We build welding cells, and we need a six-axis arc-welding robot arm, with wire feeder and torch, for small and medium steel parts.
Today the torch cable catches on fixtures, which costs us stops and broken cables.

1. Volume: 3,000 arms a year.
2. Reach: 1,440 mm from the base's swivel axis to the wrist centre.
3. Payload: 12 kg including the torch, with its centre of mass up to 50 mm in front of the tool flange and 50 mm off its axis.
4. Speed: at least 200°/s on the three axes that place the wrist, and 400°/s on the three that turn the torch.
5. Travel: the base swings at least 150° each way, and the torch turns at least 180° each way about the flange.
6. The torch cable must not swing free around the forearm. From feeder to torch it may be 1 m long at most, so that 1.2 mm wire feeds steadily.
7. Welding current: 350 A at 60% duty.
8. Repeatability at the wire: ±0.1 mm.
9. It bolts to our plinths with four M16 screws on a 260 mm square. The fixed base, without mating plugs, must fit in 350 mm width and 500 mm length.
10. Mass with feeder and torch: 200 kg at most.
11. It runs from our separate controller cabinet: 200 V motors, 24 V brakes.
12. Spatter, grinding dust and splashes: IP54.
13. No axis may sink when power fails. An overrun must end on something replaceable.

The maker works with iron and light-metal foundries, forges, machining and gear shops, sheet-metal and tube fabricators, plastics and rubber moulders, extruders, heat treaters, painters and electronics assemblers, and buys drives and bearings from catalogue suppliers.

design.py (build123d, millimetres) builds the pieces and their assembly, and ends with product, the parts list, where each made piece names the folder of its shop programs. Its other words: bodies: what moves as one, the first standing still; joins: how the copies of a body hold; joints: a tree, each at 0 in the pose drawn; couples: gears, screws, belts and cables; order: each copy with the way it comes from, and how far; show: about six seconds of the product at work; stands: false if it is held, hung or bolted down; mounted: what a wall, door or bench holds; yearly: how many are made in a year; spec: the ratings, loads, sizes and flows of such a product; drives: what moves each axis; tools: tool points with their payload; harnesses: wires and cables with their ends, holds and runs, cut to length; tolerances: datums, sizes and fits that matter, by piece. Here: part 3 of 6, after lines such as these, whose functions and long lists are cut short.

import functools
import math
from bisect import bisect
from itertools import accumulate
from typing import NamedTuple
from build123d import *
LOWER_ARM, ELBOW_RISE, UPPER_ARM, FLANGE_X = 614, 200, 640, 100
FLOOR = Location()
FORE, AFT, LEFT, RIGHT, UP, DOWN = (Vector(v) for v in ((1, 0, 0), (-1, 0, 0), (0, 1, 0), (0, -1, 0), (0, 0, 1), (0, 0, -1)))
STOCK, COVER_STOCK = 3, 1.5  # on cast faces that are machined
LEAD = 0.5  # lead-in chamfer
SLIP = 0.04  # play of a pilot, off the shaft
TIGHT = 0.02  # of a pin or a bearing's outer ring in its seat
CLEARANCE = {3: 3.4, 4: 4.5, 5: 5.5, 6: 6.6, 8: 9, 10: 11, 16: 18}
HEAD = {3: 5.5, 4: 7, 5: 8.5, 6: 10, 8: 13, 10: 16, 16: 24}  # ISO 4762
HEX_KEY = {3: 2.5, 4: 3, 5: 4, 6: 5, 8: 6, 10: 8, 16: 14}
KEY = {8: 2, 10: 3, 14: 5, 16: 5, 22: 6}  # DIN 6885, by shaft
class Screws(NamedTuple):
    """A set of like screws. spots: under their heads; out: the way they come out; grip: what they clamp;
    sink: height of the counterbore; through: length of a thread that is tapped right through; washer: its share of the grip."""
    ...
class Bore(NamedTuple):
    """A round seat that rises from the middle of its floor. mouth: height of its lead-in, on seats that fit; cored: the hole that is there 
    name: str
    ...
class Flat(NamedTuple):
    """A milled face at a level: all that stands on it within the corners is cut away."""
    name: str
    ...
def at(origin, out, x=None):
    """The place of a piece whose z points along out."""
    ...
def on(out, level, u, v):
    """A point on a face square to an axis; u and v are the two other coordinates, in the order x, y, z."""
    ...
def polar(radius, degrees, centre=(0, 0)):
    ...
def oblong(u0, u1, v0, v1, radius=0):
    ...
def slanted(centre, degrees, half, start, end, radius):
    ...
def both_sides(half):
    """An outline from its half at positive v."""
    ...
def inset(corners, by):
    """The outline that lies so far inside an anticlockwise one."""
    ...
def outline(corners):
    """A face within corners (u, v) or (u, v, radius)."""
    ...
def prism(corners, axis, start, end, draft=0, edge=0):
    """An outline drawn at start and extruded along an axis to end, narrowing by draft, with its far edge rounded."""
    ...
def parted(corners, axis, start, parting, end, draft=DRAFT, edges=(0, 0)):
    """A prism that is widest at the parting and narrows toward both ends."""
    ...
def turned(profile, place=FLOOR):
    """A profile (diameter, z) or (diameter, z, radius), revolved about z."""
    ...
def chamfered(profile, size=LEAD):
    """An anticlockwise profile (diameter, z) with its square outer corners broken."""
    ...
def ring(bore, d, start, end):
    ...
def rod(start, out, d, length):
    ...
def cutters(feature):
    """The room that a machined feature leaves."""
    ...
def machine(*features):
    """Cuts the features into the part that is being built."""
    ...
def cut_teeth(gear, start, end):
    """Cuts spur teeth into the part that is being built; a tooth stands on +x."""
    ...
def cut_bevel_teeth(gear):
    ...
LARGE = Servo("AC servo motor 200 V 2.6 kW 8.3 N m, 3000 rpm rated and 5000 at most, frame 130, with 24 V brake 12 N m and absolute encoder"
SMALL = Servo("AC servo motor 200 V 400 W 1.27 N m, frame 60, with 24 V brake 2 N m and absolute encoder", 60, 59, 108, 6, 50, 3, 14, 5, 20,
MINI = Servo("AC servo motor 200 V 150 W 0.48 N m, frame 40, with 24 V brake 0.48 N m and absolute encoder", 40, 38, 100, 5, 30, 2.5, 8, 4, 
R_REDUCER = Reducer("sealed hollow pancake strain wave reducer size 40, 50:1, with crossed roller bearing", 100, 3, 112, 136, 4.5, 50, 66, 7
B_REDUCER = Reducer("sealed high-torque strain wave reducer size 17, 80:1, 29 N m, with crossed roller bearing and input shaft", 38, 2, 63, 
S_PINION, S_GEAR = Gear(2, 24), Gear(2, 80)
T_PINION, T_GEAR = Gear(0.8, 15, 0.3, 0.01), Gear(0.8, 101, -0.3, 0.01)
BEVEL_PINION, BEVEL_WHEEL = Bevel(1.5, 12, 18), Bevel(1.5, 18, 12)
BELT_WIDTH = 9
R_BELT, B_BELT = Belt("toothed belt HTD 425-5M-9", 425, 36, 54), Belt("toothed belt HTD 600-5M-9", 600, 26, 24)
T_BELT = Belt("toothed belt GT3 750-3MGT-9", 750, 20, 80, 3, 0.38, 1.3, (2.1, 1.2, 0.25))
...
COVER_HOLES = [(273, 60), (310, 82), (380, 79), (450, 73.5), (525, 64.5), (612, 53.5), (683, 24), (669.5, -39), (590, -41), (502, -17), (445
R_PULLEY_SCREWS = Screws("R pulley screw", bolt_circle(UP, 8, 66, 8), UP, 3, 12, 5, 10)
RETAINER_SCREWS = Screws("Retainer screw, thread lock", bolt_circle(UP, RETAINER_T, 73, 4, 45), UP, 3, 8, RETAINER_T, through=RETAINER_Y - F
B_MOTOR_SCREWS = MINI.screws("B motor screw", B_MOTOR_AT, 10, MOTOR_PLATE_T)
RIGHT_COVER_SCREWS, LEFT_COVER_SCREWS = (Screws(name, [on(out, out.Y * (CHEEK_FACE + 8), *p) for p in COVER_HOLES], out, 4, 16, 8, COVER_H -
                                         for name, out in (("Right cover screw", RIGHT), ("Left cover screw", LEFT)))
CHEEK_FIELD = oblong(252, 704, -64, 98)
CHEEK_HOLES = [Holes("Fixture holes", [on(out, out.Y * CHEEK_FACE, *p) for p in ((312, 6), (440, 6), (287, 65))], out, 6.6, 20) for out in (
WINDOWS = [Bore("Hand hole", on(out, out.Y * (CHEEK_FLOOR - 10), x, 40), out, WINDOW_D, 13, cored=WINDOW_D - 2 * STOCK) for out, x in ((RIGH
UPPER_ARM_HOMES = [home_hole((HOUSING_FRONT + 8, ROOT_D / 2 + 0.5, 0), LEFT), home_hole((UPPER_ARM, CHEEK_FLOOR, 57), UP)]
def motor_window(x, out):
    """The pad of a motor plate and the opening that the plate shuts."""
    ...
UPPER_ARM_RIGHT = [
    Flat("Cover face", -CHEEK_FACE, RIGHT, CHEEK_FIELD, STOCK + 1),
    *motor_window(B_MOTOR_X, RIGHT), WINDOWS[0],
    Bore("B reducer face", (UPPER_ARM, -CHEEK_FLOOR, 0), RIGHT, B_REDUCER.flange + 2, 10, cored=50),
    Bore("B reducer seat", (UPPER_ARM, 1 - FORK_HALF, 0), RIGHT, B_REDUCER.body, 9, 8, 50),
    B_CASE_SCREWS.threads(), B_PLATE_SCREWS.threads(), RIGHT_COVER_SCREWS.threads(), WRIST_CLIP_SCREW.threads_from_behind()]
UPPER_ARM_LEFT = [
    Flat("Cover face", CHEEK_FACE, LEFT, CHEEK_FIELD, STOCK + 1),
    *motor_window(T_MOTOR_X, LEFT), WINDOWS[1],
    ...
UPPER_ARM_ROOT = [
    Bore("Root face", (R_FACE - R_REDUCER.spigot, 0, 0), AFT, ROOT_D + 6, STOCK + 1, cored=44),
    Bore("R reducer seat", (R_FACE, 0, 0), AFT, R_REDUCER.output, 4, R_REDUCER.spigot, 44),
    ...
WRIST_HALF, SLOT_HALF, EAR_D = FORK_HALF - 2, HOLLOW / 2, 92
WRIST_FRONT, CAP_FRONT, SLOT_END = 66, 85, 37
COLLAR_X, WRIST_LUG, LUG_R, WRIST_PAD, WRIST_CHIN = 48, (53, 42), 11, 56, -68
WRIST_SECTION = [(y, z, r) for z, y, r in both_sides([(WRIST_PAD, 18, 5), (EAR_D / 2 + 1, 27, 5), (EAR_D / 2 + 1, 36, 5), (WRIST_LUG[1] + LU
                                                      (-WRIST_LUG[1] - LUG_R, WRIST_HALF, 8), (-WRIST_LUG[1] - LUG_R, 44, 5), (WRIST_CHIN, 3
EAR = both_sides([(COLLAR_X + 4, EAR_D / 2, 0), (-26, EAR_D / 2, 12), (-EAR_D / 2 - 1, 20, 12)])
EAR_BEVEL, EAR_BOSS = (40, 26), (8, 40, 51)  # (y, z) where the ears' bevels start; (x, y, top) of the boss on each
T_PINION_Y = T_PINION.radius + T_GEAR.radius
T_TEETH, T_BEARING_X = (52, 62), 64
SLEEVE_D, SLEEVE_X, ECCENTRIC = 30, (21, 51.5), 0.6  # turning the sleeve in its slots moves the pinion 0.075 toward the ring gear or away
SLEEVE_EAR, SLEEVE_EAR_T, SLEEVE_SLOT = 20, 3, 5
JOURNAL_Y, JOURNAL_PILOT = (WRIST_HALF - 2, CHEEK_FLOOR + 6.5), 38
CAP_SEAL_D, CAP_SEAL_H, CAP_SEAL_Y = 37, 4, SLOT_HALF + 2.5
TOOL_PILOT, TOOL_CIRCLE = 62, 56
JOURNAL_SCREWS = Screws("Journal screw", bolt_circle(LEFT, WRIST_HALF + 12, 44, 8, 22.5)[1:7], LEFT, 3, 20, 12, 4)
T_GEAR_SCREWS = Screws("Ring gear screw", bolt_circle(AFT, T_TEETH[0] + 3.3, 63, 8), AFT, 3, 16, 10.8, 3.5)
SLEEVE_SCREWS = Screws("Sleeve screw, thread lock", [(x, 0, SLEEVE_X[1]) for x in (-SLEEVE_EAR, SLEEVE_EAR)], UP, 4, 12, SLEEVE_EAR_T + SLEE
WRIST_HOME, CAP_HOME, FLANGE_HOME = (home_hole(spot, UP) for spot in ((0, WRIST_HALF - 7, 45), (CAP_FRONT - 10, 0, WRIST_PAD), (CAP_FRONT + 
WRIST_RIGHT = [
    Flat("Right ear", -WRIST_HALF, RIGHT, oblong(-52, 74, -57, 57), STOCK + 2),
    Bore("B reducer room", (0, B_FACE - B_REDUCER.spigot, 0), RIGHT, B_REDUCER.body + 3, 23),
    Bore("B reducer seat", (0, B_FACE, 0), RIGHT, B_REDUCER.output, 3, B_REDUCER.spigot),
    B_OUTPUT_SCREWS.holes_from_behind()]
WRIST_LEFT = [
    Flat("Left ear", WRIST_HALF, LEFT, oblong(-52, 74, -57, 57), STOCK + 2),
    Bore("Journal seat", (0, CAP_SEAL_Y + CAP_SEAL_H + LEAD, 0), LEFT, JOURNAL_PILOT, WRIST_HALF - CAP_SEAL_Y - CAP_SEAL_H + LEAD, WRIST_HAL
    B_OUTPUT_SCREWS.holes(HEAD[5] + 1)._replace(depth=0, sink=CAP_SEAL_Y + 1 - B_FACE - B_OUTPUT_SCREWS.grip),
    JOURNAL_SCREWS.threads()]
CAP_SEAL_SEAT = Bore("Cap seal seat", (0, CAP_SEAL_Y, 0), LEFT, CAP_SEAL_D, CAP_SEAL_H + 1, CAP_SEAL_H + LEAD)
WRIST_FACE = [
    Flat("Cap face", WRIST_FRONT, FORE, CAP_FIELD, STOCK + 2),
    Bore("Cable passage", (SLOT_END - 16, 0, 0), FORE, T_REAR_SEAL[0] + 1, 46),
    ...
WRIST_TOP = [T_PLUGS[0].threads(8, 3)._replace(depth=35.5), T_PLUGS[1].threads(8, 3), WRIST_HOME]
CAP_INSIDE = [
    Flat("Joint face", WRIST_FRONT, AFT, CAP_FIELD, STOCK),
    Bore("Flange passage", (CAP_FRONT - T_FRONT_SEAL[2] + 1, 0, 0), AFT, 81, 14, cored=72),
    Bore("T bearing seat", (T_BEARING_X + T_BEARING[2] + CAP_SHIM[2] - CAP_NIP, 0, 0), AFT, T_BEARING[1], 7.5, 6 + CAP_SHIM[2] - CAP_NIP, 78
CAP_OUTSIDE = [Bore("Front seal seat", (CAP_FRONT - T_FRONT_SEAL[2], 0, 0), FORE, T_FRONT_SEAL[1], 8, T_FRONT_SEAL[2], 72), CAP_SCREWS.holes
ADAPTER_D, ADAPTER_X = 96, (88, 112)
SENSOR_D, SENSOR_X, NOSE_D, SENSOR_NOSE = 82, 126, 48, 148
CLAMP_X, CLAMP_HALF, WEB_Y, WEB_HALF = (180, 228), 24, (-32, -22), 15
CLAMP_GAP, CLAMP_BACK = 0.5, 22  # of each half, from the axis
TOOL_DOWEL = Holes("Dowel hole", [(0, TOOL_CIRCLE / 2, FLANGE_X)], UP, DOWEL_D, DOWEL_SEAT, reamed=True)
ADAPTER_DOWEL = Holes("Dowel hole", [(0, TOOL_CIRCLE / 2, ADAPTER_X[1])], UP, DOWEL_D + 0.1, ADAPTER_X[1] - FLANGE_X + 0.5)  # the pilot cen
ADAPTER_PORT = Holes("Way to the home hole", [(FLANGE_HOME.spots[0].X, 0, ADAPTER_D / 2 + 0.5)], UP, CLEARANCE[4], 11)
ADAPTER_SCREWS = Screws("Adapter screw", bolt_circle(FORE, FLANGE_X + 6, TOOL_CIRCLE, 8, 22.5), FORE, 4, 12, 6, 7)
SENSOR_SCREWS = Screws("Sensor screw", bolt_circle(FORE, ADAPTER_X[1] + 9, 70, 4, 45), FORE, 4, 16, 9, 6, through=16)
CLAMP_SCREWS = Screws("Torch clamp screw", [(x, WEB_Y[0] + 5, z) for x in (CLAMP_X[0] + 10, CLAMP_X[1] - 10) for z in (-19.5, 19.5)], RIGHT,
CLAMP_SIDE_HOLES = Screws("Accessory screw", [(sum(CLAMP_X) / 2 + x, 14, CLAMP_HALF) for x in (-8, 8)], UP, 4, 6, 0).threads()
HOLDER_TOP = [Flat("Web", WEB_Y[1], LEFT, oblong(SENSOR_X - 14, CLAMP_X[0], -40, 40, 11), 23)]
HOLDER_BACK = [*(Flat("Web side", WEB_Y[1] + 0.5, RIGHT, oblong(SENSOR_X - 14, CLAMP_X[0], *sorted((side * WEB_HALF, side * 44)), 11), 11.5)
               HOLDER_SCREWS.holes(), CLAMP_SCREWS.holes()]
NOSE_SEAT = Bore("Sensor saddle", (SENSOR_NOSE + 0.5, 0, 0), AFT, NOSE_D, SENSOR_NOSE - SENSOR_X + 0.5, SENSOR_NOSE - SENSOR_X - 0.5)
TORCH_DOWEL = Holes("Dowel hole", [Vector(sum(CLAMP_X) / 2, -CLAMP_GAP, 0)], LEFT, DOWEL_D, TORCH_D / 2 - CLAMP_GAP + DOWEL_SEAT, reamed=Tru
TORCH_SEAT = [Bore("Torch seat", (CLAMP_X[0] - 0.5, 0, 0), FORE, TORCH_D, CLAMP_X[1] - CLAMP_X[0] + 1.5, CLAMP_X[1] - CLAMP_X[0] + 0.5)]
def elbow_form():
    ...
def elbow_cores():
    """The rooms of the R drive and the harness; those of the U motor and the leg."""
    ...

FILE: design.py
def make_elbow_housing():
    with BuildPart() as elbow:
        add(elbow_form())
        for core in elbow_cores():
            add(core, mode=Mode.SUBTRACT)
        machine(*ELBOW_RIGHT, *ELBOW_LEFT, *ELBOW_BACK, *ELBOW_FRONT, R_CASE_SCREWS.holes(), *ELBOW_DRILLED)
    return elbow.part


def gear_cover_form():
    with BuildPart() as form:
        add(prism(GEAR_COVER, FORE, HOUSING_BACK + COVER_STOCK, GEAR_COVER_X - COVER_STOCK, 3))
        add(turned([(0, GEAR_COVER_X - 2), (R_SEAL[0], GEAR_COVER_X - 2), (R_SEAL[0] - 2, HOUSING_BACK + 2), (0, HOUSING_BACK + 2)], at((0, *R_AXIS), FORE)), mode=Mode.SUBTRACT)
    return form.part

def make_gear_cover():
    with BuildPart() as cover:
        add(gear_cover_form())
        machine(*GEAR_COVER_INSIDE, *GEAR_COVER_OUTSIDE, *GEAR_COVER_HOLES)
    return cover.part


def elbow_cover_room():
    rim, crown = HOUSING_SIDE + COVER_STOCK, HOUSING_SIDE - SIDE_COVER_H
    with BuildPart() as room:
        add(prism(inset(SIDE_COVER, SIDE_COVER_WALL), LEFT, rim, crown + SIDE_COVER_WALL, 3, 14))
        for spot, degrees in SIDE_COVER_LUGS.items():
            add(prism(slanted(spot, degrees, 7, -7, 20, 6.5), LEFT, crown, rim, 2), mode=Mode.SUBTRACT)
        add(prism(slanted((SPOUT.X, SPOUT.Z), 45, CONDUIT_D / 2 + 2.5, -30, 44, 14), LEFT, rim, SPOUT.Y - CONDUIT_D / 2 - 2, 3, 12))
    return room.part


def elbow_cover_form():
    rim, crown = HOUSING_SIDE + COVER_STOCK, HOUSING_SIDE - SIDE_COVER_H
    with BuildPart() as form:
        add(prism(SIDE_COVER, LEFT, rim, crown, 3, 18))
        add(prism(slanted((SPOUT.X, SPOUT.Z), 45, CONDUIT_D / 2 + 8, -6, 50, 14), LEFT, rim, crown + 4, 3, 11))
        add(elbow_cover_room(), mode=Mode.SUBTRACT)
    return form.part


def make_elbow_cover():
    with BuildPart() as cover:
        add(elbow_cover_form())
        machine(*SIDE_COVER_INSIDE, *SIDE_COVER_OUTSIDE)
    return cover.part


def upper_arm_form():
    with BuildPart() as form:
        side = CHEEK_FACE + STOCK
        add(parted(inset(CHEEK, -2.1), LEFT, -side, 0, side))
        root = R_FACE - R_REDUCER.spigot - STOCK
        add(turned([(0, root), (ROOT_D, root), (ROOT_D, 266, 30), (TUBE_D - 2, THROAT, 4), (0, THROAT)], at((0, 0, 0), FORE, UP)))
        fillet(form.edges(Select.NEW), 12)
        for out in (-1, 1):
            add(prism(inset(BELT_ROOM, RIM), LEFT, out * side, out * (CHEEK_FLOOR + COVER_STOCK), 3, 2), mode=Mode.SUBTRACT)
            for x, z in ROOT_POCKETS:
                outward = Vector(0, out * math.sqrt(ROOT_D ** 2 / 4 - z ** 2), z).normalized()
                add(turned([(0, ROOT_D / 2 - 2.5), (10, ROOT_D / 2 - 2.5, 2), (17, ROOT_D / 2 + 1), (0, ROOT_D / 2 + 1)], at((x, 0, 0), outward)), mode=Mode.SUBTRACT)
        add(turned([(0, CHEEK_FLOOR), (104, CHEEK_FLOOR), (100, RETAINER_Y + COVER_STOCK), (0, RETAINER_Y + COVER_STOCK)], at((UPPER_ARM, 0, 0), LEFT)))  # the support bearing's boss
    return form.part


def upper_arm_core():
    """The way of the torch cable, the motors' room with its windows, the opening underneath and the gap of the fork."""
    with BuildPart() as core:
        root = R_FACE - R_REDUCER.spigot - STOCK
        add(parted(MOTOR_ROOM, LEFT, 8 - CHEEK_FLOOR, 0, CHEEK_FLOOR - 8, 1, (5, 5)))
        add(prism(inset(FORK, -8), UP, -80, 110), mode=Mode.SUBTRACT)
        add(turned([(0, root - 1), (HOLLOW - 1, root - 1), (HOLLOW - 1, 200), (ROOT_D - 18, 204, 8), (ROOT_D - 18, 256, 20), (MOUTH_D, 294, 40), (MOUTH_D, 500), (0, 500)], at((0, 0, 0), FORE, UP)))
        add(prism(oblong(THROAT, 500, -MOUTH_D / 2, MOUTH_D / 2), UP, -80, 0))
        add(rod((250, -39, 7), FORE, 22, 56))  # the way of the wrist motors' cables
        for x, window in zip((B_MOTOR_X, T_MOTOR_X), WINDOWS):
            add(prism(inset(motor_window(x, window.out)[1].corners, STOCK), LEFT, window.out.Y * 50, window.out.Y * (CHEEK_FLOOR + 2)))
            add(rod(window.floor, window.out, window.cored, 12))
        add(prism(FORK, UP, -80, 110))
        add(rod((UPPER_ARM, -CHEEK_FLOOR - 2, 0), LEFT, B_REDUCER.body - 2 * STOCK, CHEEK_FLOOR + RETAINER_Y + 4))
    return core.part


def make_upper_arm():
    with BuildPart() as arm:
        add(upper_arm_form())
        add(upper_arm_core(), mode=Mode.SUBTRACT)
        machine(*CHEEK_HOLES, *UPPER_ARM_RIGHT, *UPPER_ARM_LEFT, *UPPER_ARM_ROOT, *UPPER_ARM_HOMES)
    return arm.part


def cheek_cover_form(out):
    rim, crown = out.Y * (CHEEK_FACE + GASKET_GAP - COVER_STOCK), out.Y * (CHEEK_FACE + GASKET_GAP + COVER_H)
    fall = Pos(on(out, crown, *CREASE)) * Rot(0, -CREASE_LEAN, 0) * Rot(0, 0, out.Y * COVER_FALL) * prism(oblong(-90, 20, -90, 90), LEFT, 0, out.Y * 20)
    with BuildPart() as form:
        add(prism(CHEEK, LEFT, rim, crown, 3, 8))
        add([fall, prism(inset(BELT_ROOM, RIM - 1), LEFT, rim, crown - out.Y * COVER_WALL, 3, 2) - Pos(-out * COVER_WALL) * fall], mode=Mode.SUBTRACT)
    return form.part


def cheek_cover_cuts(screws):
    return [Flat("Rim", screws.out.Y * (CHEEK_FACE + GASKET_GAP), -screws.out, CHEEK_FIELD, STOCK)], [screws.holes()]


def make_right_cheek_cover():
    with BuildPart() as cover:
        add(cheek_cover_form(RIGHT))
        for features in cheek_cover_cuts(RIGHT_COVER_SCREWS):
            machine(*features)
    return cover.part


def make_left_cheek_cover():
    with BuildPart() as cover:
        add(make_right_cheek_cover())
        mirror(about=Plane.XZ, mode=Mode.REPLACE)
    return cover.part


def wrist_form():
    with BuildPart() as form:
        side, front, ear = WRIST_HALF + STOCK, WRIST_FRONT + STOCK, EAR_D / 2
        add(prism([*EAR[:3], (-ear - 2, 0), *EAR[3:]], LEFT, -side - 2, side + 2))
        flank = [(side, EAR_BEVEL[1], 6), (EAR_BEVEL[0], ear + 1)]
        add(prism([(side + 1, 0), *flank, *((-y, *rest) for y, *rest in flank[::-1]), (-side - 1, 0), *((-y, -z, *r) for y, z, *r in flank), *((y, -z, *r) for y, z, *r in flank[::-1])], FORE, -60, 80), mode=Mode.INTERSECT)
        collar = [(math.copysign(side + 0.5, y) if abs(y) == WRIST_HALF else y, z, r) for y, z, r in WRIST_SECTION]
        collar = [*collar[:5], (side + 2, 0), *collar[5:11], (-side - 2, 0), *collar[11:]]
        add(prism(collar, FORE, COLLAR_X - 3, front + 3) & parted(oblong(COLLAR_X - 2, front + 1.8, -80, 80), UP, -80, 0, 80))
        x, y, top = EAR_BOSS
        for out in (LEFT, RIGHT):
            add(turned([(0, SLOT_HALF), (EAR_D - 4, SLOT_HALF), (EAR_D - 4, side - 0.5, 3), (0, side + 1.5)], at((0, 0, 0), out, FORE)))
            add(turned([(0, 30), (20, 30), (18, top, 2), (0, top)], Pos(x, out.Y * y)))
        for out in (-1, 1):
            add(prism(oblong(-90, SLOT_END + 2, -SLOT_HALF - 2, SLOT_HALF + 2, 16), UP, out * 57, 0, 2), mode=Mode.SUBTRACT)
    return form.part


def wrist_core():
    """The rooms of the ring gear and the B reducer."""
    with BuildPart() as core:
        add(turned([(0, 16), (48, 16), (48, T_TEETH[0] - 1), (76, T_TEETH[0] - 1, 3), (76, WRIST_FRONT + 30), (0, WRIST_FRONT + 30)], at((0, 0, 0), FORE)))
        floor = B_REDUCER.spigot + STOCK - B_FACE
        add(turned([(0, floor), (60, floor, 3), (60, WRIST_HALF + 30), (0, WRIST_HALF + 30)], at((0, 0, 0), RIGHT)))
    return core.part


def make_wrist_body():
    with BuildPart() as wrist:
        add(wrist_form())
        add(wrist_core(), mode=Mode.SUBTRACT)
        machine(*WRIST_RIGHT, *WRIST_LEFT, CAP_SEAL_SEAT, *WRIST_FACE, *WRIST_TOP)
    return wrist.part


def wrist_cap_form():
    with BuildPart() as form:
        add(prism(WRIST_SECTION, FORE, WRIST_FRONT - COVER_STOCK, CAP_FRONT, 2, 3))
        add(turned([(0, WRIST_FRONT - 2), (75, WRIST_FRONT - 2), (77, CAP_FRONT + 1), (0, CAP_FRONT + 1)], at((0, 0, 0), FORE)), mode=Mode.SUBTRACT)
    return form.part


def make_wrist_cap():
    with BuildPart() as cap:
        add(wrist_cap_form())
        machine(*CAP_INSIDE, *CAP_OUTSIDE, CAP_HOME)
    return cap.part


# ---------------------------------------------------------------- Turned pieces, as (diameter, z)
S_GEAR_AT = Pos(0, 0, S_GEAR_Z)
S_TUBE_AT = Pos(0, 0, DECK_UNDER)
T_AXIS = at((0, 0, 0), FORE)
B_AXIS = at((0, 0, 0), LEFT)
HUB_NOSE, KEYED_NOSE, BEARING_SHOULDER = 13.8, 15, 23
S_GEAR_PILOT = 112
S_GEAR_JOURNAL, B_JOURNAL = S_BEARING[0] + TIGHT / 2, B_BEARING[0] - TIGHT / 2  # k5 and g5
S_PINION_TEETH = (25, 44)
PULLEY_TEETH, R_MOTOR_TEETH, R_DRIVEN_TEETH = (9.6, 19.4), (11.6, 21.4), (7.6, 17.4)  # from and to
PULLEY_WEB = MINI.reach + 0.5
END_WASHER = {3: (10, 0.8), 4: (14, 1), 5: (20, 1.5), 6: (28, 2)}
PINION_END, BEVEL_SHOULDER, BEVEL_END = 8.4, JOURNAL_Y[0] - T_PINION_Y, CHEEK_FLOOR + MINI.reach - T_PINION_Y
WHEEL_KEY, PULLEY_KEY, KEY_SEAT = 12, 8, 1.8
S_TUBE_RING, S_TUBE_TOP = 7, TURRET_TOP + 6 - DECK_UNDER  # where its O-ring lies, and its end
FINGERS, FINGER_T, FINGER_GAP, FINGER_PLAY, BARB = 12, 1.5, 3, 0.1, 0.3  # the bell mouths snap into or over their tubes
S_FINGER, R_FINGER = 10, 9  # lengths
WHEEL_KEY_SEAT, PULLEY_KEY_SEAT = (PINION_END, PINION_END + WHEEL_KEY), (BEVEL_END - PULLEY_KEY, BEVEL_END)


def motor_pinion_profile(motor, gear, hub, teeth_from, end, recess):
    web = motor.reach + 0.5
    return chamfered([(motor.shaft, motor.shoulder), (hub, motor.shoulder), (hub, teeth_from), (gear.tip, teeth_from), (gear.tip, end), (recess, end), (recess, web), (motor.shaft, web)])


def motor_pulley_profile(belt, motor, teeth=PULLEY_TEETH):
    d, (start, end), hub = belt.rim(belt.motor), teeth, 2 * motor.shaft - 2
    web, recess = motor.reach + 0.5, END_WASHER[motor.end_screw][0] + 0.6
    return chamfered([(motor.shaft, motor.shoulder), (hub, motor.shoulder), (hub, start - 1.5), (d + 6, start - 1.5), (d + 6, start), (d, start), (d, end), (recess, end), (recess, web), (motor.shaft, web)], 0.3)


def driven_pulley_profile(belt):
    d, (start, end), nose = belt.rim(belt.driven), PULLEY_TEETH, JOURNAL_Y[1] - CHEEK_FLOOR
    return chamfered([(T_SHAFT, nose), (KEYED_NOSE, nose), (KEYED_NOSE, nose + 1), (20, nose + 1), (20, start), (d, start), (d, end), (d + 6, end), (d + 6, end + 2),
                      (round(d) - 12, end + 2), (round(d) - 12, PULLEY_WEB), (T_SHAFT, PULLEY_WEB)], 0.3)


def snap_finger(d, length, side):
    """A barbed finger that hangs from z = 0 along a tube's wall of diameter d; side is 1 in the bore and -1 outside."""
    face, barb = d - side * FINGER_PLAY, d + side * 2 * BARB
    back = face - side * 2 * FINGER_T
    return [(back, 0), (back, -length), (d - side * LEAD, -length), (barb, 1.2 - length), (barb, 1.6 - length), (face, 2 - length), (face, 0)][::side]


def barb_groove(d, tips, inward, side):
    """The groove for the barbs of fingers that end at z = tips; inward: the way along z from the tube's end."""
    near = tips - inward * 2.1
    return [(d + side * 2 * depth, near + inward * z) for depth, z in ((0, 0), (0.5, 0.5), (0.5, 2), (0, 2.5))]


S_TUBE = chamfered([(S_HOLLOW, -4), (98, -4), (98, 0), (S_PASSAGE - SLIP, 0), (S_PASSAGE - SLIP, 14), (S_SEAL[0], 16), (S_SEAL[0], S_TUBE_TOP), (S_HOLLOW, S_TUBE_TOP)], 0.8)
S_SNAP, R_SNAP = snap_finger(S_HOLLOW, S_FINGER, 1), snap_finger(R_SEAL[0], R_FINGER, -1)
# A bell mouth at each end of the tube keeps the cables off its edges.
BELL_MOUTH = [(S_HOLLOW - 4, 0), *S_SNAP, (S_HOLLOW + 11, 0), (S_HOLLOW + 11, 6, 2), (S_HOLLOW - 4, 6, 5)]
S_TUBE_GROOVES = [barb_groove(S_HOLLOW, S_TUBE_TOP - S_FINGER, -1, 1), barb_groove(S_HOLLOW, S_FINGER - S_TUBE_SCREWS.grip, 1, 1)]
R_TUBE_END = GEAR_COVER_X - 10
R_TUBE = chamfered([(GUIDE_D + 0.2, 0), (R_SEAL[0] + 0.08, 0), (R_SEAL[0] + 0.08, 14), (R_SEAL[0], 15), (R_SEAL[0], R_FACE + 14 - R_TUBE_END), (HOLLOW, R_FACE + 14 - R_TUBE_END),
                    (HOLLOW, 6), (GUIDE_D + 0.2, 6)])
R_TUBE_GROOVE = barb_groove(R_SEAL[0], R_FACE + 14 - R_TUBE_END - R_FINGER, -1, -1)
R_BELL_MOUTH = [(64, 0), (64, 7, 1.5), (HOLLOW - 2, 7, 6), (HOLLOW - 2, 0), *R_SNAP]
S_GEAR_BLANK = chamfered([(S_PASSAGE, 2), (S_GEAR_PILOT, 2), (S_GEAR_PILOT, 0), (S_GEAR.tip, 0), (S_GEAR.tip, S_GEAR_WIDTH), (86, S_GEAR_WIDTH),
                          (86, S_BEARING_Z - S_GEAR_Z), (S_GEAR_JOURNAL, S_BEARING_Z - S_GEAR_Z), (S_GEAR_JOURNAL, 31), (S_PASSAGE, 31)])
S_PINION_BLANK = motor_pinion_profile(LARGE, S_PINION, 36, *S_PINION_TEETH, 30)
R_PULLEY_D = R_BELT.rim(R_BELT.driven)
R_PULLEY = chamfered([(57, 3), (R_REDUCER.input, 3), (R_REDUCER.input, 0), (80, 0), (80, R_DRIVEN_TEETH[0] - 1.5), (R_PULLEY_D + 6, R_DRIVEN_TEETH[0] - 1.5), (R_PULLEY_D + 6, R_DRIVEN_TEETH[0]),
                      (R_PULLEY_D, R_DRIVEN_TEETH[0]), (R_PULLEY_D, R_DRIVEN_TEETH[1]), (57, R_DRIVEN_TEETH[1])], 0.3)
T_GEAR_BLANK = chamfered([(53.5, T_TEETH[0]), (T_GEAR.tip, T_TEETH[0]), (T_GEAR.tip, T_TEETH[1]), (74, T_TEETH[1]), (74, T_BEARING_X), (T_BEARING[0], T_BEARING_X), (T_BEARING[0], T_BEARING_X + 2), (53.5, T_BEARING_X + 2)], 0.3)
T_PINION_BLANK = chamfered([(0, PINION_END), (T_SHAFT, PINION_END), (T_SHAFT, SLEEVE_X[1]), (T_PINION.tip, SLEEVE_X[1]), (T_PINION.tip, T_TEETH[1]), (0, T_TEETH[1])], 0.3)
BEVEL_PINION_BLANK = chamfered([(0, BEVEL_PINION.heel(1, BEVEL_PINION.toe)[1]), BEVEL_PINION.heel(1, BEVEL_PINION.toe), BEVEL_PINION.heel(1),
                                (HUB_NOSE, BEVEL_SHOULDER - BEVEL_SHIM[2]), (T_SHAFT, BEVEL_SHOULDER - BEVEL_SHIM[2]), (T_SHAFT, BEVEL_END), (0, BEVEL_END)], 0.3)
BEVEL_DISH, BEVEL_CROWN, BEVEL_BACK = BEVEL_WHEEL.heel(-1.6, BEVEL_WHEEL.toe), BEVEL_WHEEL.heel(0.6), BEVEL_WHEEL.heel(-1.6)
BEVEL_WHEEL_BLANK = chamfered([(T_SHAFT, BEVEL_DISH[1]), BEVEL_DISH, BEVEL_WHEEL.heel(1, BEVEL_WHEEL.toe), BEVEL_WHEEL.heel(1, BEVEL_CROWN[0] / BEVEL_WHEEL.heel(1)[0]), BEVEL_CROWN, BEVEL_BACK,
                               (18, BEVEL_BACK[1]), (18, SLEEVE_X[0] - 1), (KEYED_NOSE, SLEEVE_X[0] - 1), (KEYED_NOSE, SLEEVE_X[0]), (T_SHAFT, SLEEVE_X[0])], 0.3)


def bearing_bores(start, end):
    d, width = SHAFT_BEARING[1] - TIGHT / 2, SHAFT_BEARING[2]
    return [(d, end), (d, end - width), (BEARING_SHOULDER, end - width), (BEARING_SHOULDER, start + width), (d, start + width), (d, start)]


SLEEVE = chamfered([(20, SLEEVE_X[0]), (SLEEVE_D - TIGHT, SLEEVE_X[0]), (SLEEVE_D - TIGHT, SLEEVE_X[1] - SLEEVE_EAR_T), (53, SLEEVE_X[1] - SLEEVE_EAR_T), (53, SLEEVE_X[1]), (20, SLEEVE_X[1])], 0.3)
SLEEVE_EARS = Flat("Ears", SLEEVE_X[1] - SLEEVE_EAR_T - 0.2, UP, both_sides([(SLEEVE_EAR + 5, 7, 4), (14, 7, 9), (0, 21, 14.8), (-14, 7, 9), (-SLEEVE_EAR - 5, 7, 4)]), SLEEVE_EAR_T + 1)
SLEEVE_SEATS = [Bore("Bearing seat", (ECCENTRIC, 0, end - out.Z * SHAFT_BEARING[2]), out, SHAFT_BEARING[1] - TIGHT / 2, SHAFT_BEARING[2] + 1, SHAFT_BEARING[2]) for end, out in zip(SLEEVE_X, (DOWN, UP))]
SLEEVE_BORE = Bore("Shoulder", (ECCENTRIC, 0, SLEEVE_X[0] + SHAFT_BEARING[2] - 1), UP, BEARING_SHOULDER, 17)
JOURNAL = chamfered([(JOURNAL_PILOT - SLIP, JOURNAL_Y[0]), (JOURNAL_PILOT - SLIP, WRIST_HALF), (B_JOURNAL, WRIST_HALF), (B_JOURNAL, RETAINER_Y + 0.3), (54, RETAINER_Y + 0.3), (54, JOURNAL_Y[1]), *bearing_bores(*JOURNAL_Y)], 0.3)
LONG_SPACER = chamfered(ring(T_SHAFT + 0.1, HUB_NOSE, 0, SLEEVE_X[1] - SLEEVE_X[0] - 2 * SHAFT_BEARING[2]), 0.2)
SHORT_SPACER = (*BEVEL_SHIM[:2], JOURNAL_Y[1] - JOURNAL_Y[0] - 2 * SHAFT_BEARING[2])
SPOOL = chamfered([(0, -SPOOL_SPIGOT[1]), (SPOOL_SPIGOT[0], -SPOOL_SPIGOT[1]), (SPOOL_SPIGOT[0], 0), (SPOOL_D, 0), (SPOOL_D, SPOOL_H), (0, SPOOL_H)], 1)
STOP_PIN = chamfered(ring(0, STOP_PIN_D + 2 * TIGHT, BUFFER_H - STOP_PIN_LENGTH, BUFFER_H), 1)
GUIDE_CUT = Flat("Window", -18, RIGHT, GUIDE_WINDOW, 9)
GUIDE_OPENING = Flat("Opening", GUIDE_EDGE, DOWN, oblong(SADDLE_X[1], GUIDE_X[1] + 12, -38, 38, 9), GUIDE_D / 2 + GUIDE_EDGE + 0.5)
MOUTH_GRIP, MOUTH_RIM = GUIDE_D - 1.2, MOUTH_D + 2.6  # it is squeezed by a seventh
MOUTH_ARCH = [(MOUTH_GRIP, MOUTH_X[0]), (MOUTH_D - 2, MOUTH_X[0]), (MOUTH_RIM, MOUTH_X[0] + 3), (MOUTH_RIM, MOUTH_X[1], 3), (HOLLOW - 2, MOUTH_X[1], 5), (HOLLOW - 2, GUIDE_X[1]), (MOUTH_GRIP, GUIDE_X[1])]
MOUTH_SADDLE = [(MOUTH_GRIP, SADDLE_X[0]), (MOUTH_D - 2, SADDLE_X[0]), (MOUTH_RIM, SADDLE_X[0] + 3), (MOUTH_RIM, SADDLE_X[1] + 5, 3), (HOLLOW - 2, SADDLE_X[1] + 5, 4), (HOLLOW - 2, SADDLE_X[1]), (MOUTH_GRIP, SADDLE_X[1])]
TOOL_FLANGE = chamfered([(HOLLOW, 41), (T_REAR_SEAL[0], 41), (T_REAR_SEAL[0], T_BEARING_X + 2.1), (T_BEARING[0], T_BEARING_X + 2.1), (T_BEARING[0], T_BEARING_X + T_BEARING[2]), (T_FRONT_SEAL[0], T_BEARING_X + T_BEARING[2]),
                         (T_FRONT_SEAL[0], FLANGE_X - 4), (TOOL_PILOT - SLIP, FLANGE_X - 4), (TOOL_PILOT - SLIP, FLANGE_X), (HOLLOW, FLANGE_X)], 0.4)
ADAPTER = chamfered([(44, FLANGE_X), (TOOL_PILOT, FLANGE_X), (TOOL_PILOT, FLANGE_X - 3.5), (78, FLANGE_X - 3.5), (78, ADAPTER_X[0]), (ADAPTER_D, ADAPTER_X[0]), (ADAPTER_D, 100), (90, 103),
                     (90, ADAPTER_X[1] + 2), (SENSOR_D, ADAPTER_X[1] + 2), (SENSOR_D, ADAPTER_X[1]), (44, ADAPTER_X[1])])


def post_profile(height):
    return [(d or CLEARANCE[6], z) for d, z in chamfered(ring(0, POST_D, 0, height))]


def plain(profile):
    with BuildPart() as piece:
        add(turned(profile))
    return piece.part


def keyway_top(shaft):
    return shaft / 2 + {2: 1.0, 3: 1.4, 5: 2.3, 6: 2.8}[KEY[shaft]]  # DIN 6885


def cut_keyway(shaft, start, end):
    add(prism(oblong(0, keyway_top(shaft), -KEY[shaft] / 2, KEY[shaft] / 2), UP, start, end), mode=Mode.SUBTRACT)


def key_shape(width, length, z, start, end):
    with BuildPart() as key:
        with BuildSketch(Plane((start, 0, z), x_dir=UP, z_dir=FORE)):
            SlotOverall(length, width)
        extrude(amount=end - start)
    return key.part


def cut_key_seat(start, end):
    """It is open at the shaft's end, and has its full width from start to end."""
    add(key_shape(KEY[T_SHAFT], end - start + KEY[T_SHAFT], (start + end) / 2, T_SHAFT / 2 - KEY_SEAT, T_SHAFT), mode=Mode.SUBTRACT)


def end_screw(size, end, web, out=UP):
    """The screw in a shaft's end that draws a hub against its shoulder."""
    thickness = END_WASHER[size][1]
    return Screws("End screw", [(0, 0, web + thickness * out.Z)], out, size, {3: 8, 4: 10, 5: 12, 6: 16}[size], abs(web - end) + thickness)


PINION_END_SCREW = end_screw(4, PINION_END, BEVEL_DISH[1], DOWN)
BEVEL_END_SCREW = end_screw(4, BEVEL_END, BEVEL_END + 0.5)


def make_s_cable_tube():
    with BuildPart() as tube:
        add(turned(S_TUBE))
        add([turned(groove) for groove in (o_ring_groove(S_PASSAGE, S_TUBE_RING), *S_TUBE_GROOVES)], mode=Mode.SUBTRACT)
        machine(S_TUBE_SCREWS.seen_from(S_TUBE_AT).holes())
    return tube.part


def make_r_cable_tube():
    with BuildPart() as tube:
        add(turned(R_TUBE))
        add(turned(R_TUBE_GROOVE), mode=Mode.SUBTRACT)
    return tube.part


def snap_bush(profile, length):
    """A turned ring whose skirt is slotted into fingers."""
    with BuildPart() as bush:
        add(turned(profile))
        with BuildSketch():
            with PolarLocations(0, FINGERS):
                Rectangle(max(profile)[0] / 2, FINGER_GAP, align=(Align.MIN, Align.CENTER))
        extrude(amount=-length, mode=Mode.SUBTRACT)
    return bush.part


def make_bell_mouth():
    return snap_bush(BELL_MOUTH, S_FINGER)


def make_r_bell_mouth():
    return snap_bush(R_BELL_MOUTH, R_FINGER)


def make_cable_guide():
    """The wrist motors' cables leave by the window in its side."""
    with BuildPart() as guide:
        add(turned(ring(HOLLOW, GUIDE_D, *GUIDE_X), T_AXIS))
        machine(GUIDE_CUT, GUIDE_OPENING)
    return guide.part


def make_mouth_seal():
    """A saddle under the cable guide, a rail along each of its cut edges and an arch over its end; their lips keep the torch cable off the metal."""
    with BuildPart() as seal:
        for profile, side in ((MOUTH_SADDLE, -1), (MOUTH_ARCH, 1)):
            add(turned(profile, T_AXIS) & prism(oblong(0, UPPER_ARM, -MOUTH_D, MOUTH_D), UP, 0, side * MOUTH_D))
        for side in (1, -1):
            inner, outer = side * MOUTH_GRIP / 2, side * MOUTH_RIM / 2
            add(prism([(inner, 0), (inner, -RAIL_H, 5), (outer, -RAIL_H), (outer, 0)], FORE, THROAT, MOUTH_X[1] - 4))
    return seal.part


def make_stop_pin():
    return plain(STOP_PIN)


def make_s_centre_gear():
    with BuildPart() as gear:
        add(turned(S_GEAR_BLANK))
        cut_teeth(S_GEAR, 0, S_GEAR_WIDTH)
        machine(S_GEAR_SCREWS.seen_from(S_GEAR_AT).holes())
    return gear.part


def make_s_pinion():
    with BuildPart() as pinion:
        add(turned(S_PINION_BLANK))
        cut_teeth(S_PINION, *S_PINION_TEETH)
        cut_keyway(LARGE.shaft, LARGE.shoulder, LARGE.reach + 0.5)
    return pinion.part


def make_t_ring_gear():
    with BuildPart() as gear:
        add(turned(T_GEAR_BLANK))
        cut_teeth(T_GEAR, *T_TEETH)
        machine(T_GEAR_SCREWS.seen_from(T_AXIS).holes())
    return gear.part


def make_t_pinion_shaft():
    with BuildPart() as shaft:
        add(turned(T_PINION_BLANK))
        cut_teeth(T_PINION, SLEEVE_X[1], T_TEETH[1])
        cut_key_seat(*WHEEL_KEY_SEAT)
        machine(PINION_END_SCREW.threads())
    return shaft.part

def make_bevel_pinion_shaft():
    with BuildPart() as shaft:
        add(turned(BEVEL_PINION_BLANK, Rot(0, 0, 180 / BEVEL_PINION.teeth)))
        cut_bevel_teeth(BEVEL_PINION)
        cut_key_seat(*PULLEY_KEY_SEAT)
        machine(BEVEL_END_SCREW.threads())
    return shaft.part


def make_bevel_wheel():
    with BuildPart() as wheel:
        add(turned(BEVEL_WHEEL_BLANK, Rot(0, 0, 180 / BEVEL_WHEEL.teeth)))
        cut_bevel_teeth(BEVEL_WHEEL)
        cut_keyway(T_SHAFT, 0, SLEEVE_X[0])
    return wheel.part


def cut_grooves(belt, teeth, start, end):
    arcs = belt.groove_arcs(teeth)
    mouth = Wire.make_polygon([arcs[-1][-1], arcs[-1][-1] * 1.1, arcs[0][0] * 1.1, arcs[0][0]], close=False)
    groove = Solid.extrude(Pos(0, 0, start) * Face(Wire([*(Edge.make_three_point_arc(*arc) for arc in arcs), *mouth.edges()])), UP * (end - start))
    add([Rot(0, 0, 360 * k / teeth) * groove for k in range(teeth)], mode=Mode.SUBTRACT)


def motor_pulley(belt, motor, teeth=PULLEY_TEETH):
    with BuildPart() as pulley:
        add(turned(motor_pulley_profile(belt, motor, teeth)))
        cut_grooves(belt, belt.motor, *teeth)
        cut_keyway(motor.shaft, 0, motor.reach + 0.5)
    return pulley.part


def driven_pulley(belt):
    with BuildPart() as pulley:
        add(turned(driven_pulley_profile(belt)))
        cut_grooves(belt, belt.driven, *PULLEY_TEETH)
        cut_keyway(T_SHAFT, 0, PULLEY_WEB)
    return pulley.part


def make_r_motor_pulley():
    return motor_pulley(R_BELT, SMALL, R_MOTOR_TEETH)


def make_r_driven_pulley():
    with BuildPart() as pulley:
        add(turned(R_PULLEY))
        cut_grooves(R_BELT, R_BELT.driven, *R_DRIVEN_TEETH)
        machine(R_PULLEY_SCREWS.holes())
    return pulley.part


def make_b_motor_pulley():
    return motor_pulley(B_BELT, MINI)


def make_t_motor_pulley():
    return motor_pulley(T_BELT, MINI)


def make_b_driven_pulley():
    return driven_pulley(B_BELT)


def make_t_driven_pulley():
    return driven_pulley(T_BELT)


def make_pinion_sleeve():
    with BuildPart() as sleeve:
        add(turned(SLEEVE))
        add(rod((0, 0, SLEEVE_EARS.level), UP, 60, SLEEVE_EARS.height) - cutters(SLEEVE_EARS), mode=Mode.SUBTRACT)
        with BuildSketch(Plane.XY.offset(SLEEVE_X[1])):
            with GridLocations(2 * SLEEVE_EAR, 0, 2, 1):
                SlotCenterToCenter(SLEEVE_SLOT, CLEARANCE[SLEEVE_SCREWS.size], 90)
        extrude(amount=-SLEEVE_EAR_T, mode=Mode.SUBTRACT)
        machine(SLEEVE_BORE, *SLEEVE_SEATS)
    return sleeve.part


def make_long_spacer():
    return plain(LONG_SPACER)


def make_wrist_journal():
    with BuildPart() as journal:
        add(turned(JOURNAL))
        machine(JOURNAL_SCREWS.seen_from(B_AXIS).holes())
    return journal.part


def make_tool_flange():
    with BuildPart() as flange:
        add(turned(TOOL_FLANGE))
        machine(T_GEAR_SCREWS.seen_from(T_AXIS).threads(), ADAPTER_SCREWS.seen_from(T_AXIS).threads(), TOOL_DOWEL, FLANGE_HOME.seen_from(T_AXIS))
    return flange.part


def make_torch_adapter():
    with BuildPart() as adapter:
        add(turned(ADAPTER))
        machine(ADAPTER_SCREWS.seen_from(T_AXIS).holes(), SENSOR_SCREWS.seen_from(T_AXIS).threads(), ADAPTER_DOWEL, ADAPTER_PORT.seen_from(T_AXIS))
    return adapter.part


def make_clip_post():
    return plain(post_profile(CLIP_POST))


def make_reel_spool():
    with BuildPart() as spool:
        add(turned(SPOOL))
        machine(*SPOOL_UNDERSIDE, *SPOOL_TOP)
    return spool.part


# ---------------------------------------------------------------- Milled pieces
def make_reel_stem():
    with BuildPart() as stem:
        with BuildSketch(Pos(STEM_X, 0, STEM_Z[0])):
            RectangleRounded(*STEM, 1)
        extrude(amount=STEM_Z[1] - STEM_Z[0])
        machine(STEM_SCREWS.threads(), SPOOL_SCREWS.threads(), *STEM_DOWELS)
    return stem.part


def make_torch_holder():
    with BuildPart() as holder:
        add(prism(oblong(SENSOR_X + 1, CLAMP_X[1], -CLAMP_HALF, CLAMP_HALF, 2), LEFT, WEB_Y[0], -CLAMP_GAP))
        machine(*HOLDER_TOP, TORCH_DOWEL, *HOLDER_BACK, NOSE_SEAT, *TORCH_SEAT)
    return holder.part


def make_torch_clamp():
    with BuildPart() as clamp:
        add(prism(oblong(*CLAMP_X, -CLAMP_HALF, CLAMP_HALF, 2), LEFT, CLAMP_GAP, CLAMP_BACK))
        machine(CLAMP_SCREWS.threads(), *TORCH_SEAT, CLAMP_SIDE_HOLES)
    return clamp.part


# ---------------------------------------------------------------- Sheet pieces
SHIELD_BEND, BRACKET_BEND = 2.5, 10  # inner radii
PANEL = oblong(*PANEL_Y, *PANEL_Z, 6)
SHIELD_Z = (PAD[2] + 6, PAD[3] - 6)
BRACKET_FOOT = 124


def screw_holes(screws, place=FLOOR):
    """Cuts the holes of a set of screws out of the sketch that is being drawn."""
    hole = Face(Wire.make_circle(CLEARANCE[screws.size] / 2))
    add([Pos(p.X, p.Y) * hole for p in screws.seen_from(place).spots], mode=Mode.SUBTRACT)


def make_connector_plate():
    with BuildPart() as plate:
        with BuildSketch():
            add(outline(PANEL))
            with Locations(ROBOT_SOCKET):
                RectangleRounded(*SOCKET_CUTOUT, 3, mode=Mode.SUBTRACT)
            screw_holes(PANEL_SCREWS, PANEL_AT)
        extrude(amount=-PANEL_T)
        machine(*(screws.seen_from(PANEL_AT).threads() for screws in (SOCKET_SCREWS, BOARD_SCREWS, BATTERY_SCREWS, EARTH_SCREWS)))
    return plate.part


def make_connector_gasket():
    with BuildPart() as gasket:
        with BuildSketch():
            add(outline(PANEL))
            add(outline(PANEL_WINDOW), mode=Mode.SUBTRACT)
            screw_holes(PANEL_SCREWS, PANEL_AT)
        extrude(amount=GASKET)
    return gasket.part


def make_cheek_gasket():
    with BuildPart() as gasket:
        with BuildSketch():
            add(outline(CHEEK))
            add(outline(inset(BELT_ROOM, RIM)), mode=Mode.SUBTRACT)
            with Locations(*COVER_HOLES):
                Circle(CLEARANCE[4] / 2, mode=Mode.SUBTRACT)
        extrude(amount=GASKET)
    return gasket.part


def make_floor_plate():
    with BuildPart() as plate:
        with BuildSketch():
            Circle(HATCH_D / 2 + 16)
            Circle(3, mode=Mode.SUBTRACT)  # drains what runs down the cables
            screw_holes(HATCH_SCREWS)
        extrude(amount=HATCH_SCREWS.grip)
    return plate.part


def make_reel_disc():
    radius, width, start, arc = REEL_SLOT
    with BuildPart() as disc:
        with BuildSketch():
            Circle(REEL_D / 2)
            SlotArc(Edge.make_three_point_arc(*(polar(radius, start + arc * k / 2, (SPOOL_X, 0)) for k in range(3))), width, mode=Mode.SUBTRACT)
            with Locations((SPOOL_X, TIE_Y), (SPOOL_X, -TIE_Y)), GridLocations(0, TIE_PITCH, 1, 2):
                SlotOverall(*TIE_SLOT, mode=Mode.SUBTRACT)
            with Locations((SPOOL_X, 0)):
                Circle((SPOOL_SPIGOT[0] + REEL_PLAY) / 2, mode=Mode.SUBTRACT)
            screw_holes(SPOOL_SCREWS)
            screw_holes(DISC_SCREWS)
        extrude(amount=-REEL_T)
    return disc.part


def make_reel_arm():
    with BuildPart() as arm:
        with BuildSketch(Pos(0, 0, STEM_Z[1])):
            add(outline(REEL_ARM))
        extrude(amount=REEL_ARM_T)
        machine(*REEL_ARM_HOLES)
    return arm.part


def make_motor_plate():
    with BuildPart() as plate:
        with BuildSketch():
            add(outline(MOTOR_PLATE))
            Circle(MINI.pilot / 2 + 0.15, mode=Mode.SUBTRACT)
            with GridLocations(2 * PLATE_SLOT, 0, 2, 1):
                SlotCenterToCenter(4, CLEARANCE[4], mode=Mode.SUBTRACT)  # the belt is tensioned in these
            with Locations((-PLATE_SLOT, -18), (PLATE_SLOT, -18)):
                Circle(2.5, mode=Mode.SUBTRACT)  # for the hook of the spring balance
        extrude(amount=MOTOR_PLATE_T)
        machine(B_MOTOR_SCREWS.seen_from(B_MOTOR_AT).threads())
    return plate.part


def make_bearing_retainer():
    with BuildPart() as retainer:
        with BuildSketch():
            Circle(RETAINER_D / 2)
            Circle(B_BEARING_SHOULDER / 2, mode=Mode.SUBTRACT)
            screw_holes(RETAINER_SCREWS, RETAINER_AT)
        extrude(amount=RETAINER_T)
    return retainer.part


def make_r_motor_flange():
    with BuildPart() as flange:
        with BuildSketch():
            add(outline(both_sides([(-R_FLANGE_END, R_FLANGE_HALF, 6), (-14, R_FLANGE_HALF, 30), (R_FLANGE_END, 44, 30)])), rotation=R_MOTOR_ANGLE + 90)
            Circle(SMALL.pilot / 2 + 0.15, mode=Mode.SUBTRACT)
            with Locations(*R_FLANGE_SCREWS.seen_from(R_MOTOR_AT).spots):
                SlotCenterToCenter(2 * R_FLANGE_SLIDE, CLEARANCE[4], R_MOTOR_ANGLE + 90, mode=Mode.SUBTRACT)  # the belt is tensioned in these
        extrude(amount=R_FLANGE_T)
        machine(R_MOTOR_SCREWS.seen_from(R_MOTOR_AT).threads())
    return flange.part


def make_conduit_shield():
    inner, outer = PAD[1], PAD[1] + SHIELD_T
    with BuildPart() as shield:
        add(prism([(inner, SHIELD_IN), (outer, SHIELD_IN), (outer, SHIELD_OUT, SHIELD_BEND + SHIELD_T), (SHIELD_BACK, SHIELD_OUT), (SHIELD_BACK, SHIELD_OUT + SHIELD_T), (inner, SHIELD_OUT + SHIELD_T, SHIELD_BEND)], UP, *SHIELD_Z))
        fillet(shield.edges().filter_by(Axis.X).group_by(Axis.Y)[-1] + shield.edges().filter_by(Axis.Y).group_by(Axis.X)[0], 6)
        machine(SHIELD_SCREWS.holes())
    return shield.part


def make_feeder_bracket():
    outer, inner, under = GEAR_COVER_X, GEAR_COVER_X - BRACKET_T, BRACKET_TOP - BRACKET_T
    with BuildPart() as bracket:
        add(prism([(outer, BRACKET_FOOT), (outer, BRACKET_TOP, BRACKET_BEND + BRACKET_T), (BRACKET_BACK, BRACKET_TOP), (BRACKET_BACK, under), (inner, under, BRACKET_BEND), (inner, BRACKET_FOOT)], LEFT, -BRACKET_HALF, BRACKET_HALF))
        fillet(bracket.edges().filter_by(Axis.Z).group_by(Axis.X)[0] + bracket.edges().filter_by(Axis.X).group_by(Axis.Z)[0], 6)
        machine(BRACKET_SCREWS.holes(), FEEDER_SCREWS.threads(), BRANCH_CLIP_SCREW.threads())
    return bracket.part


def make_encoder_board():
    with BuildPart() as board:
        with BuildSketch():
            Rectangle(*BOARD)
            with GridLocations(*BOARD_HOLES, 2, 2):
                Circle(3.2 / 2, mode=Mode.SUBTRACT)
        extrude(amount=BOARD_T)
    return board.part


# ---------------------------------------------------------------- Bought motors and reducers
AIR = 0.1  # between the parts of a unit that turn in each other


def motor_barrel(motor, start, end):
    """Ribbed on the large frame, eight-sided on the others."""
    with BuildPart() as barrel:
        with BuildSketch(Plane.XY.offset(start)):
            if motor is LARGE:
                Circle(motor.body / 2 - 4)
                with PolarLocations(motor.body / 2 - 4, 16):
                    Rectangle(8, 12)
            else:
                RegularPolygon(motor.body / 2, 8, major_radius=False, rotation=22.5)
        extrude(amount=end - start)
    return barrel.part


def add_socket(motor, mouth, d):
    add(rod(mouth, AFT, d, 16) if motor.frame > 60 else prism(oblong(-8, 8, mouth.Z - 6, mouth.Z + 6, 1), FORE, mouth.X, mouth.X - 7))


def make_stator(motor):
    back = motor.joints[0]
    with BuildPart() as stator:
        with BuildSketch():
            RectangleRounded(motor.frame, motor.frame, motor.frame / 12)
            with PolarLocations(motor.circle / 2, 4, 45):
                Circle(CLEARANCE[motor.screw] / 2, mode=Mode.SUBTRACT)
        extrude(amount=-motor.flange)
        add(rod((0, 0, 0), UP, motor.pilot - SLIP, motor.spigot))
        add(motor_barrel(motor, -motor.flange, back))
        neck, bore = motor.shaft + 3 + AIR, motor.body / 2 + 1
        add(turned([(0, back), (bore, back), (bore, -motor.flange - 4), (neck, -motor.flange - 4), (neck, motor.spigot), (0, motor.spigot)]), mode=Mode.SUBTRACT)
    return stator.part


def make_brake(motor):
    front, back = motor.joints
    with BuildPart() as brake:
        add(motor_barrel(motor, front, back))
        add_socket(motor, motor.sockets[0], 20)
        add(turned([(0, back), (motor.shaft + AIR, back), (motor.shaft + AIR, front - 7), (0.7 * motor.body + 1, front - 7), (0.7 * motor.body + 1, front), (0, front)]), mode=Mode.SUBTRACT)
    return brake.part


def make_encoder(motor):
    front, back = motor.joints[1], -motor.length
    with BuildPart() as encoder:
        add(motor_barrel(motor, front, back + 4))
        add(turned([(0, back), (0.86 * motor.body, back, 3), (0.86 * motor.body, front), (0, front)]))
        add_socket(motor, motor.sockets[1], 14)
        add(rod((0, 0, front), DOWN, motor.body / 2 + 2, 9), mode=Mode.SUBTRACT)
    return encoder.part


def add_keyed_end(shaft, screw, shoulder, end):
    add(turned(chamfered([(0, shoulder - 1), (shaft - 0.01, shoulder - 1), (shaft - 0.01, end), (0, end)], 0.3)))
    add(key_shape(KEY[shaft] - 0.02, end - shoulder - 1, (shoulder + end) / 2, shaft / 2 - 1, keyway_top(shaft) - 0.2))
    machine(end_screw(screw, end, end + 0.5).threads())


def make_rotor(motor):
    """Shaft with its key, magnets, brake disc and code disc."""
    (brake, encoder), shaft, magnets = motor.joints, motor.shaft, motor.body / 2
    with BuildPart() as rotor:
        add(turned([(0, encoder - 6), (magnets, encoder - 6), (magnets, encoder - 4), (shaft, encoder - 4), (shaft, brake - 6.9), (0.7 * motor.body, brake - 6.9), (0.7 * motor.body, brake - 3), (shaft, brake - 3),
                    (shaft, brake + 4), (magnets, brake + 4), (magnets, -motor.flange - 4 - AIR), (shaft + 3, -motor.flange - 4 - AIR), (shaft + 3, motor.shoulder), (0, motor.shoulder)]))
        add_keyed_end(motor.shaft, motor.end_screw, motor.shoulder, motor.reach)
    return rotor.part


def o_ring_z(reducer):
    return reducer.flange_to + 4.5


def race(reducer, grow):
    """The wall between case and output, with the main bearing's rib."""
    d, middle = reducer.output + grow, reducer.length / 2
    return [(d, middle - 5 + grow / 2), (d - 4, middle - 5 + grow / 2), (d - 4, middle + 5 - grow / 2), (d, middle + 5 - grow / 2)]


def make_reducer_case(reducer, holes, first_stage=0):
    start, bore, body, groove = reducer.spigot + 1.5, reducer.output + AIR, reducer.body - SLIP, o_ring_z(reducer)
    with BuildPart() as case:
        add(turned([(bore, start), (body, start), (body, reducer.length), (bore, reducer.length), *race(reducer, AIR)[::-1]]))
        add(turned(ring(bore + 2, reducer.flange, reducer.flange_from, reducer.flange_to)))
        if first_stage:
            add(turned(ring(reducer.input + 2, bore + 2, reducer.length - first_stage, reducer.length)))
        add(turned(o_ring_groove(reducer.body, groove)), mode=Mode.SUBTRACT)
        machine(holes)
    return case.part


def make_reducer_output(reducer, holes, short=0):
    """short: the room of a first stage at its end."""
    bore, end = reducer.input + AIR, reducer.length - short
    with BuildPart() as output:
        add(turned([(bore, 0), (reducer.output - SLIP, 0), (reducer.output - SLIP, reducer.spigot + 1), (reducer.output, reducer.spigot + 1), *race(reducer, 0), (reducer.output, end), (bore, end)]))
        machine(holes)
    return output.part


# Each strain wave unit is a case with its circular spline, an output with the flexspline, and a wave generator; teeth and rollers are left out
R_CASE = [(R_REDUCER.output + AIR, R_REDUCER.flange_from), (R_REDUCER.flange, R_REDUCER.flange_from), (R_REDUCER.flange, R_REDUCER.flange_to), (R_REDUCER.body - SLIP, R_REDUCER.flange_to),
          *(o_ring_groove(R_REDUCER.body - SLIP, o_ring_z(R_REDUCER))[k] for k in (1, 0, 3, 2)), (R_REDUCER.body - SLIP, R_REDUCER.length), (R_REDUCER.input + AIR, R_REDUCER.length),
          (R_REDUCER.input + AIR, 46 + AIR), (102, 46 + AIR), (102, 32 + AIR), (120, 32 + AIR), (120, 20), (116 + AIR, 20), (116 + AIR, 7 - AIR), (R_REDUCER.output + AIR, 7 - AIR)]
R_SPLINE = [(56, 0), (R_REDUCER.output - SLIP, 0), (R_REDUCER.output - SLIP, 7), (116, 7), (116, 32), (102 - AIR, 32), (102 - AIR, 46), (80 + AIR, 46), (80 + AIR, 19 - AIR), (56, 19 - AIR)]
B_CASE = [(B_REDUCER.output + AIR, 3.5), (B_REDUCER.body - SLIP, 3.5), (B_REDUCER.body - SLIP, B_REDUCER.flange_from), (B_REDUCER.flange, B_REDUCER.flange_from), (B_REDUCER.flange, B_REDUCER.flange_to),
          (40, B_REDUCER.flange_to), (40, B_REDUCER.length), (B_REDUCER.input + AIR, B_REDUCER.length), (B_REDUCER.input + AIR, 29), (57, 29), (57, 27), (44 + AIR, 27), (44 + AIR, 21), (50, 21), (50, 14.5),
          (B_REDUCER.output + AIR, 14.5), (B_REDUCER.output + AIR, 13 + AIR), (48 + AIR, 13 + AIR), (48 + AIR, 6 - AIR), (B_REDUCER.output + AIR, 6 - AIR)]
B_CUP = [(0, 0), (B_REDUCER.output - SLIP, 0), (B_REDUCER.output - SLIP, 6), (48, 6), (48, 13), (B_REDUCER.output, 13), (B_REDUCER.output, 15), (44, 15), (44, 27), (43, 27), (43, 16), (0, 16)]
B_SHOULDER, B_SHAFT_END = JOURNAL_Y[1] + B_FACE, CHEEK_FLOOR + MINI.reach + B_FACE


def make_unit_part(profile, *holes):
    with BuildPart() as part:
        add(turned(profile))
        machine(*holes)
    return part.part


def make_input_gear(reducer, motor, end):
    """The reducer's own input gear, on the motor's shaft; drawn without its teeth"""
    web, recess = motor.reach + 0.5, END_WASHER[motor.end_screw][0] + 1
    with BuildPart() as gear:
        add(turned([(motor.shaft, motor.shoulder), (reducer.input, motor.shoulder), (reducer.input, end), (recess, end), (recess, web), (motor.shaft, web)]))
        cut_keyway(motor.shaft, motor.shoulder, web)
    return gear.part


def make_wave_generator():
    with BuildPart() as shaft:
        add(turned([(0, 20.5), (43 - AIR, 20.5), (43 - AIR, 27), (20, 27), (20, 29 - AIR), (B_REDUCER.input, 29 - AIR), (B_REDUCER.input, B_SHOULDER), (0, B_SHOULDER)]))
        add_keyed_end(T_SHAFT, 4, B_SHOULDER, B_SHAFT_END)
    return shaft.part


def make_o_ring(pilot):
    with BuildPart() as seal:
        Torus(pilot / 2 - O_RING_GROOVE[0] + O_RING_CORD / 2, O_RING_CORD / 2)
    return seal.part


# ---------------------------------------------------------------- Standard parts
@functools.cache
def make_cap_screw(size, length):
    with BuildPart() as screw:
        tip = min(0.12 * size, 0.6)
        add(turned([(0, -length), (size - 2 * tip, -length), (size, tip - length), (size, 0), (HEAD[size], 0), (HEAD[size], 0.9 * size), (HEAD[size] - 0.2 * size, size), (0, size)]))
        with BuildSketch(Plane.XY.offset(size)):
            RegularPolygon(HEX_KEY[size] / 2, 6, major_radius=False)
        extrude(amount=-0.55 * size, mode=Mode.SUBTRACT)
    return screw.part


@functools.cache
def make_screw_plug(size, length):
    with BuildPart() as screw:
        add(turned([(0, -length), (size - 1.2, -length), (size, 0.6 - length), (size, 0), (0, 0)]))
        with BuildSketch():
            RegularPolygon(size / 4, 6, major_radius=False)
        extrude(amount=-length / 2, mode=Mode.SUBTRACT)
    return screw.part


@functools.cache
def make_end_washer(size):
    return plain(ring(size + 0.3, END_WASHER[size][0], 0, END_WASHER[size][1]))


@functools.cache
def make_inner_ring(bearing):
    bore, d, width = bearing
    return plain(ring(bore, round(bore + (d - bore) * 0.325, 1), 0, width))


@functools.cache
def make_outer_ring(bearing):
    """With its balls or rollers and its shields."""
    bore, d, width = bearing
    inner, land = round(bore + (d - bore) * 0.325, 1) + AIR, d - (d - bore) * 0.325
    return plain([(land, 0), (d, 0), (d, width), (land, width), (land, width - 0.3), (inner, width - 0.3), (inner, 0.3), (land, 0.3)])


def make_oil_seal(seal):  # form A of DIN 3760; its lip is drawn as fitted, without the garter spring
    bore, d, width = seal
    rim = (d - bore) / 3
    return plain([(bore + 0.6, 0), (d, 0), (d, width), (d - rim, width), (d - rim, 1.5), (bore + rim, 1.5), (bore + rim, width - 1), (bore, width - 1), (bore, width - 2)])

def make_cap_seal():
    return plain([(0, 0), (CAP_SEAL_D - 0.5, 0), (CAP_SEAL_D + 0.3, 0.6), (CAP_SEAL_D + 0.3, CAP_SEAL_H), (CAP_SEAL_D - 2, CAP_SEAL_H), (CAP_SEAL_D - 2, 1.2), (0, 1.2)])


def make_dowel_pin():
    return plain(chamfered(ring(0, DOWEL_D, 0, DOWEL_LENGTH), 0.3))


def make_key(start, end):
    floor, half = T_SHAFT / 2 - KEY_SEAT, KEY[T_SHAFT] / 2 - 0.005
    return prism(oblong(floor, floor + KEY[T_SHAFT], -half, half), UP, start, end)


@functools.cache
def make_shim(shim):
    return plain(ring(*shim[:2], 0, shim[2]))


def make_belt(belt):  # drawn without its teeth
    span = belt.span
    lean = math.degrees(math.acos((belt.rim(belt.driven) - belt.rim(belt.motor)) / 2 / span))
    with BuildPart() as band:
        with BuildSketch():
            for grow, mode in ((belt.back, Mode.ADD), (0, Mode.SUBTRACT)):
                far, near = belt.rim(belt.driven) / 2 + grow, belt.rim(belt.motor) / 2 + grow
                with BuildLine():
                    driven = ThreePointArc(polar(far, lean), (-far, 0), polar(far, -lean))
                    driver = ThreePointArc(polar(near, lean, (span, 0)), (span + near, 0), polar(near, -lean, (span, 0)))
                    Line(driven @ 0, driver @ 0)
                    Line(driven @ 1, driver @ 1)
                make_face(mode=mode)
        extrude(amount=BELT_WIDTH)
    return band.part
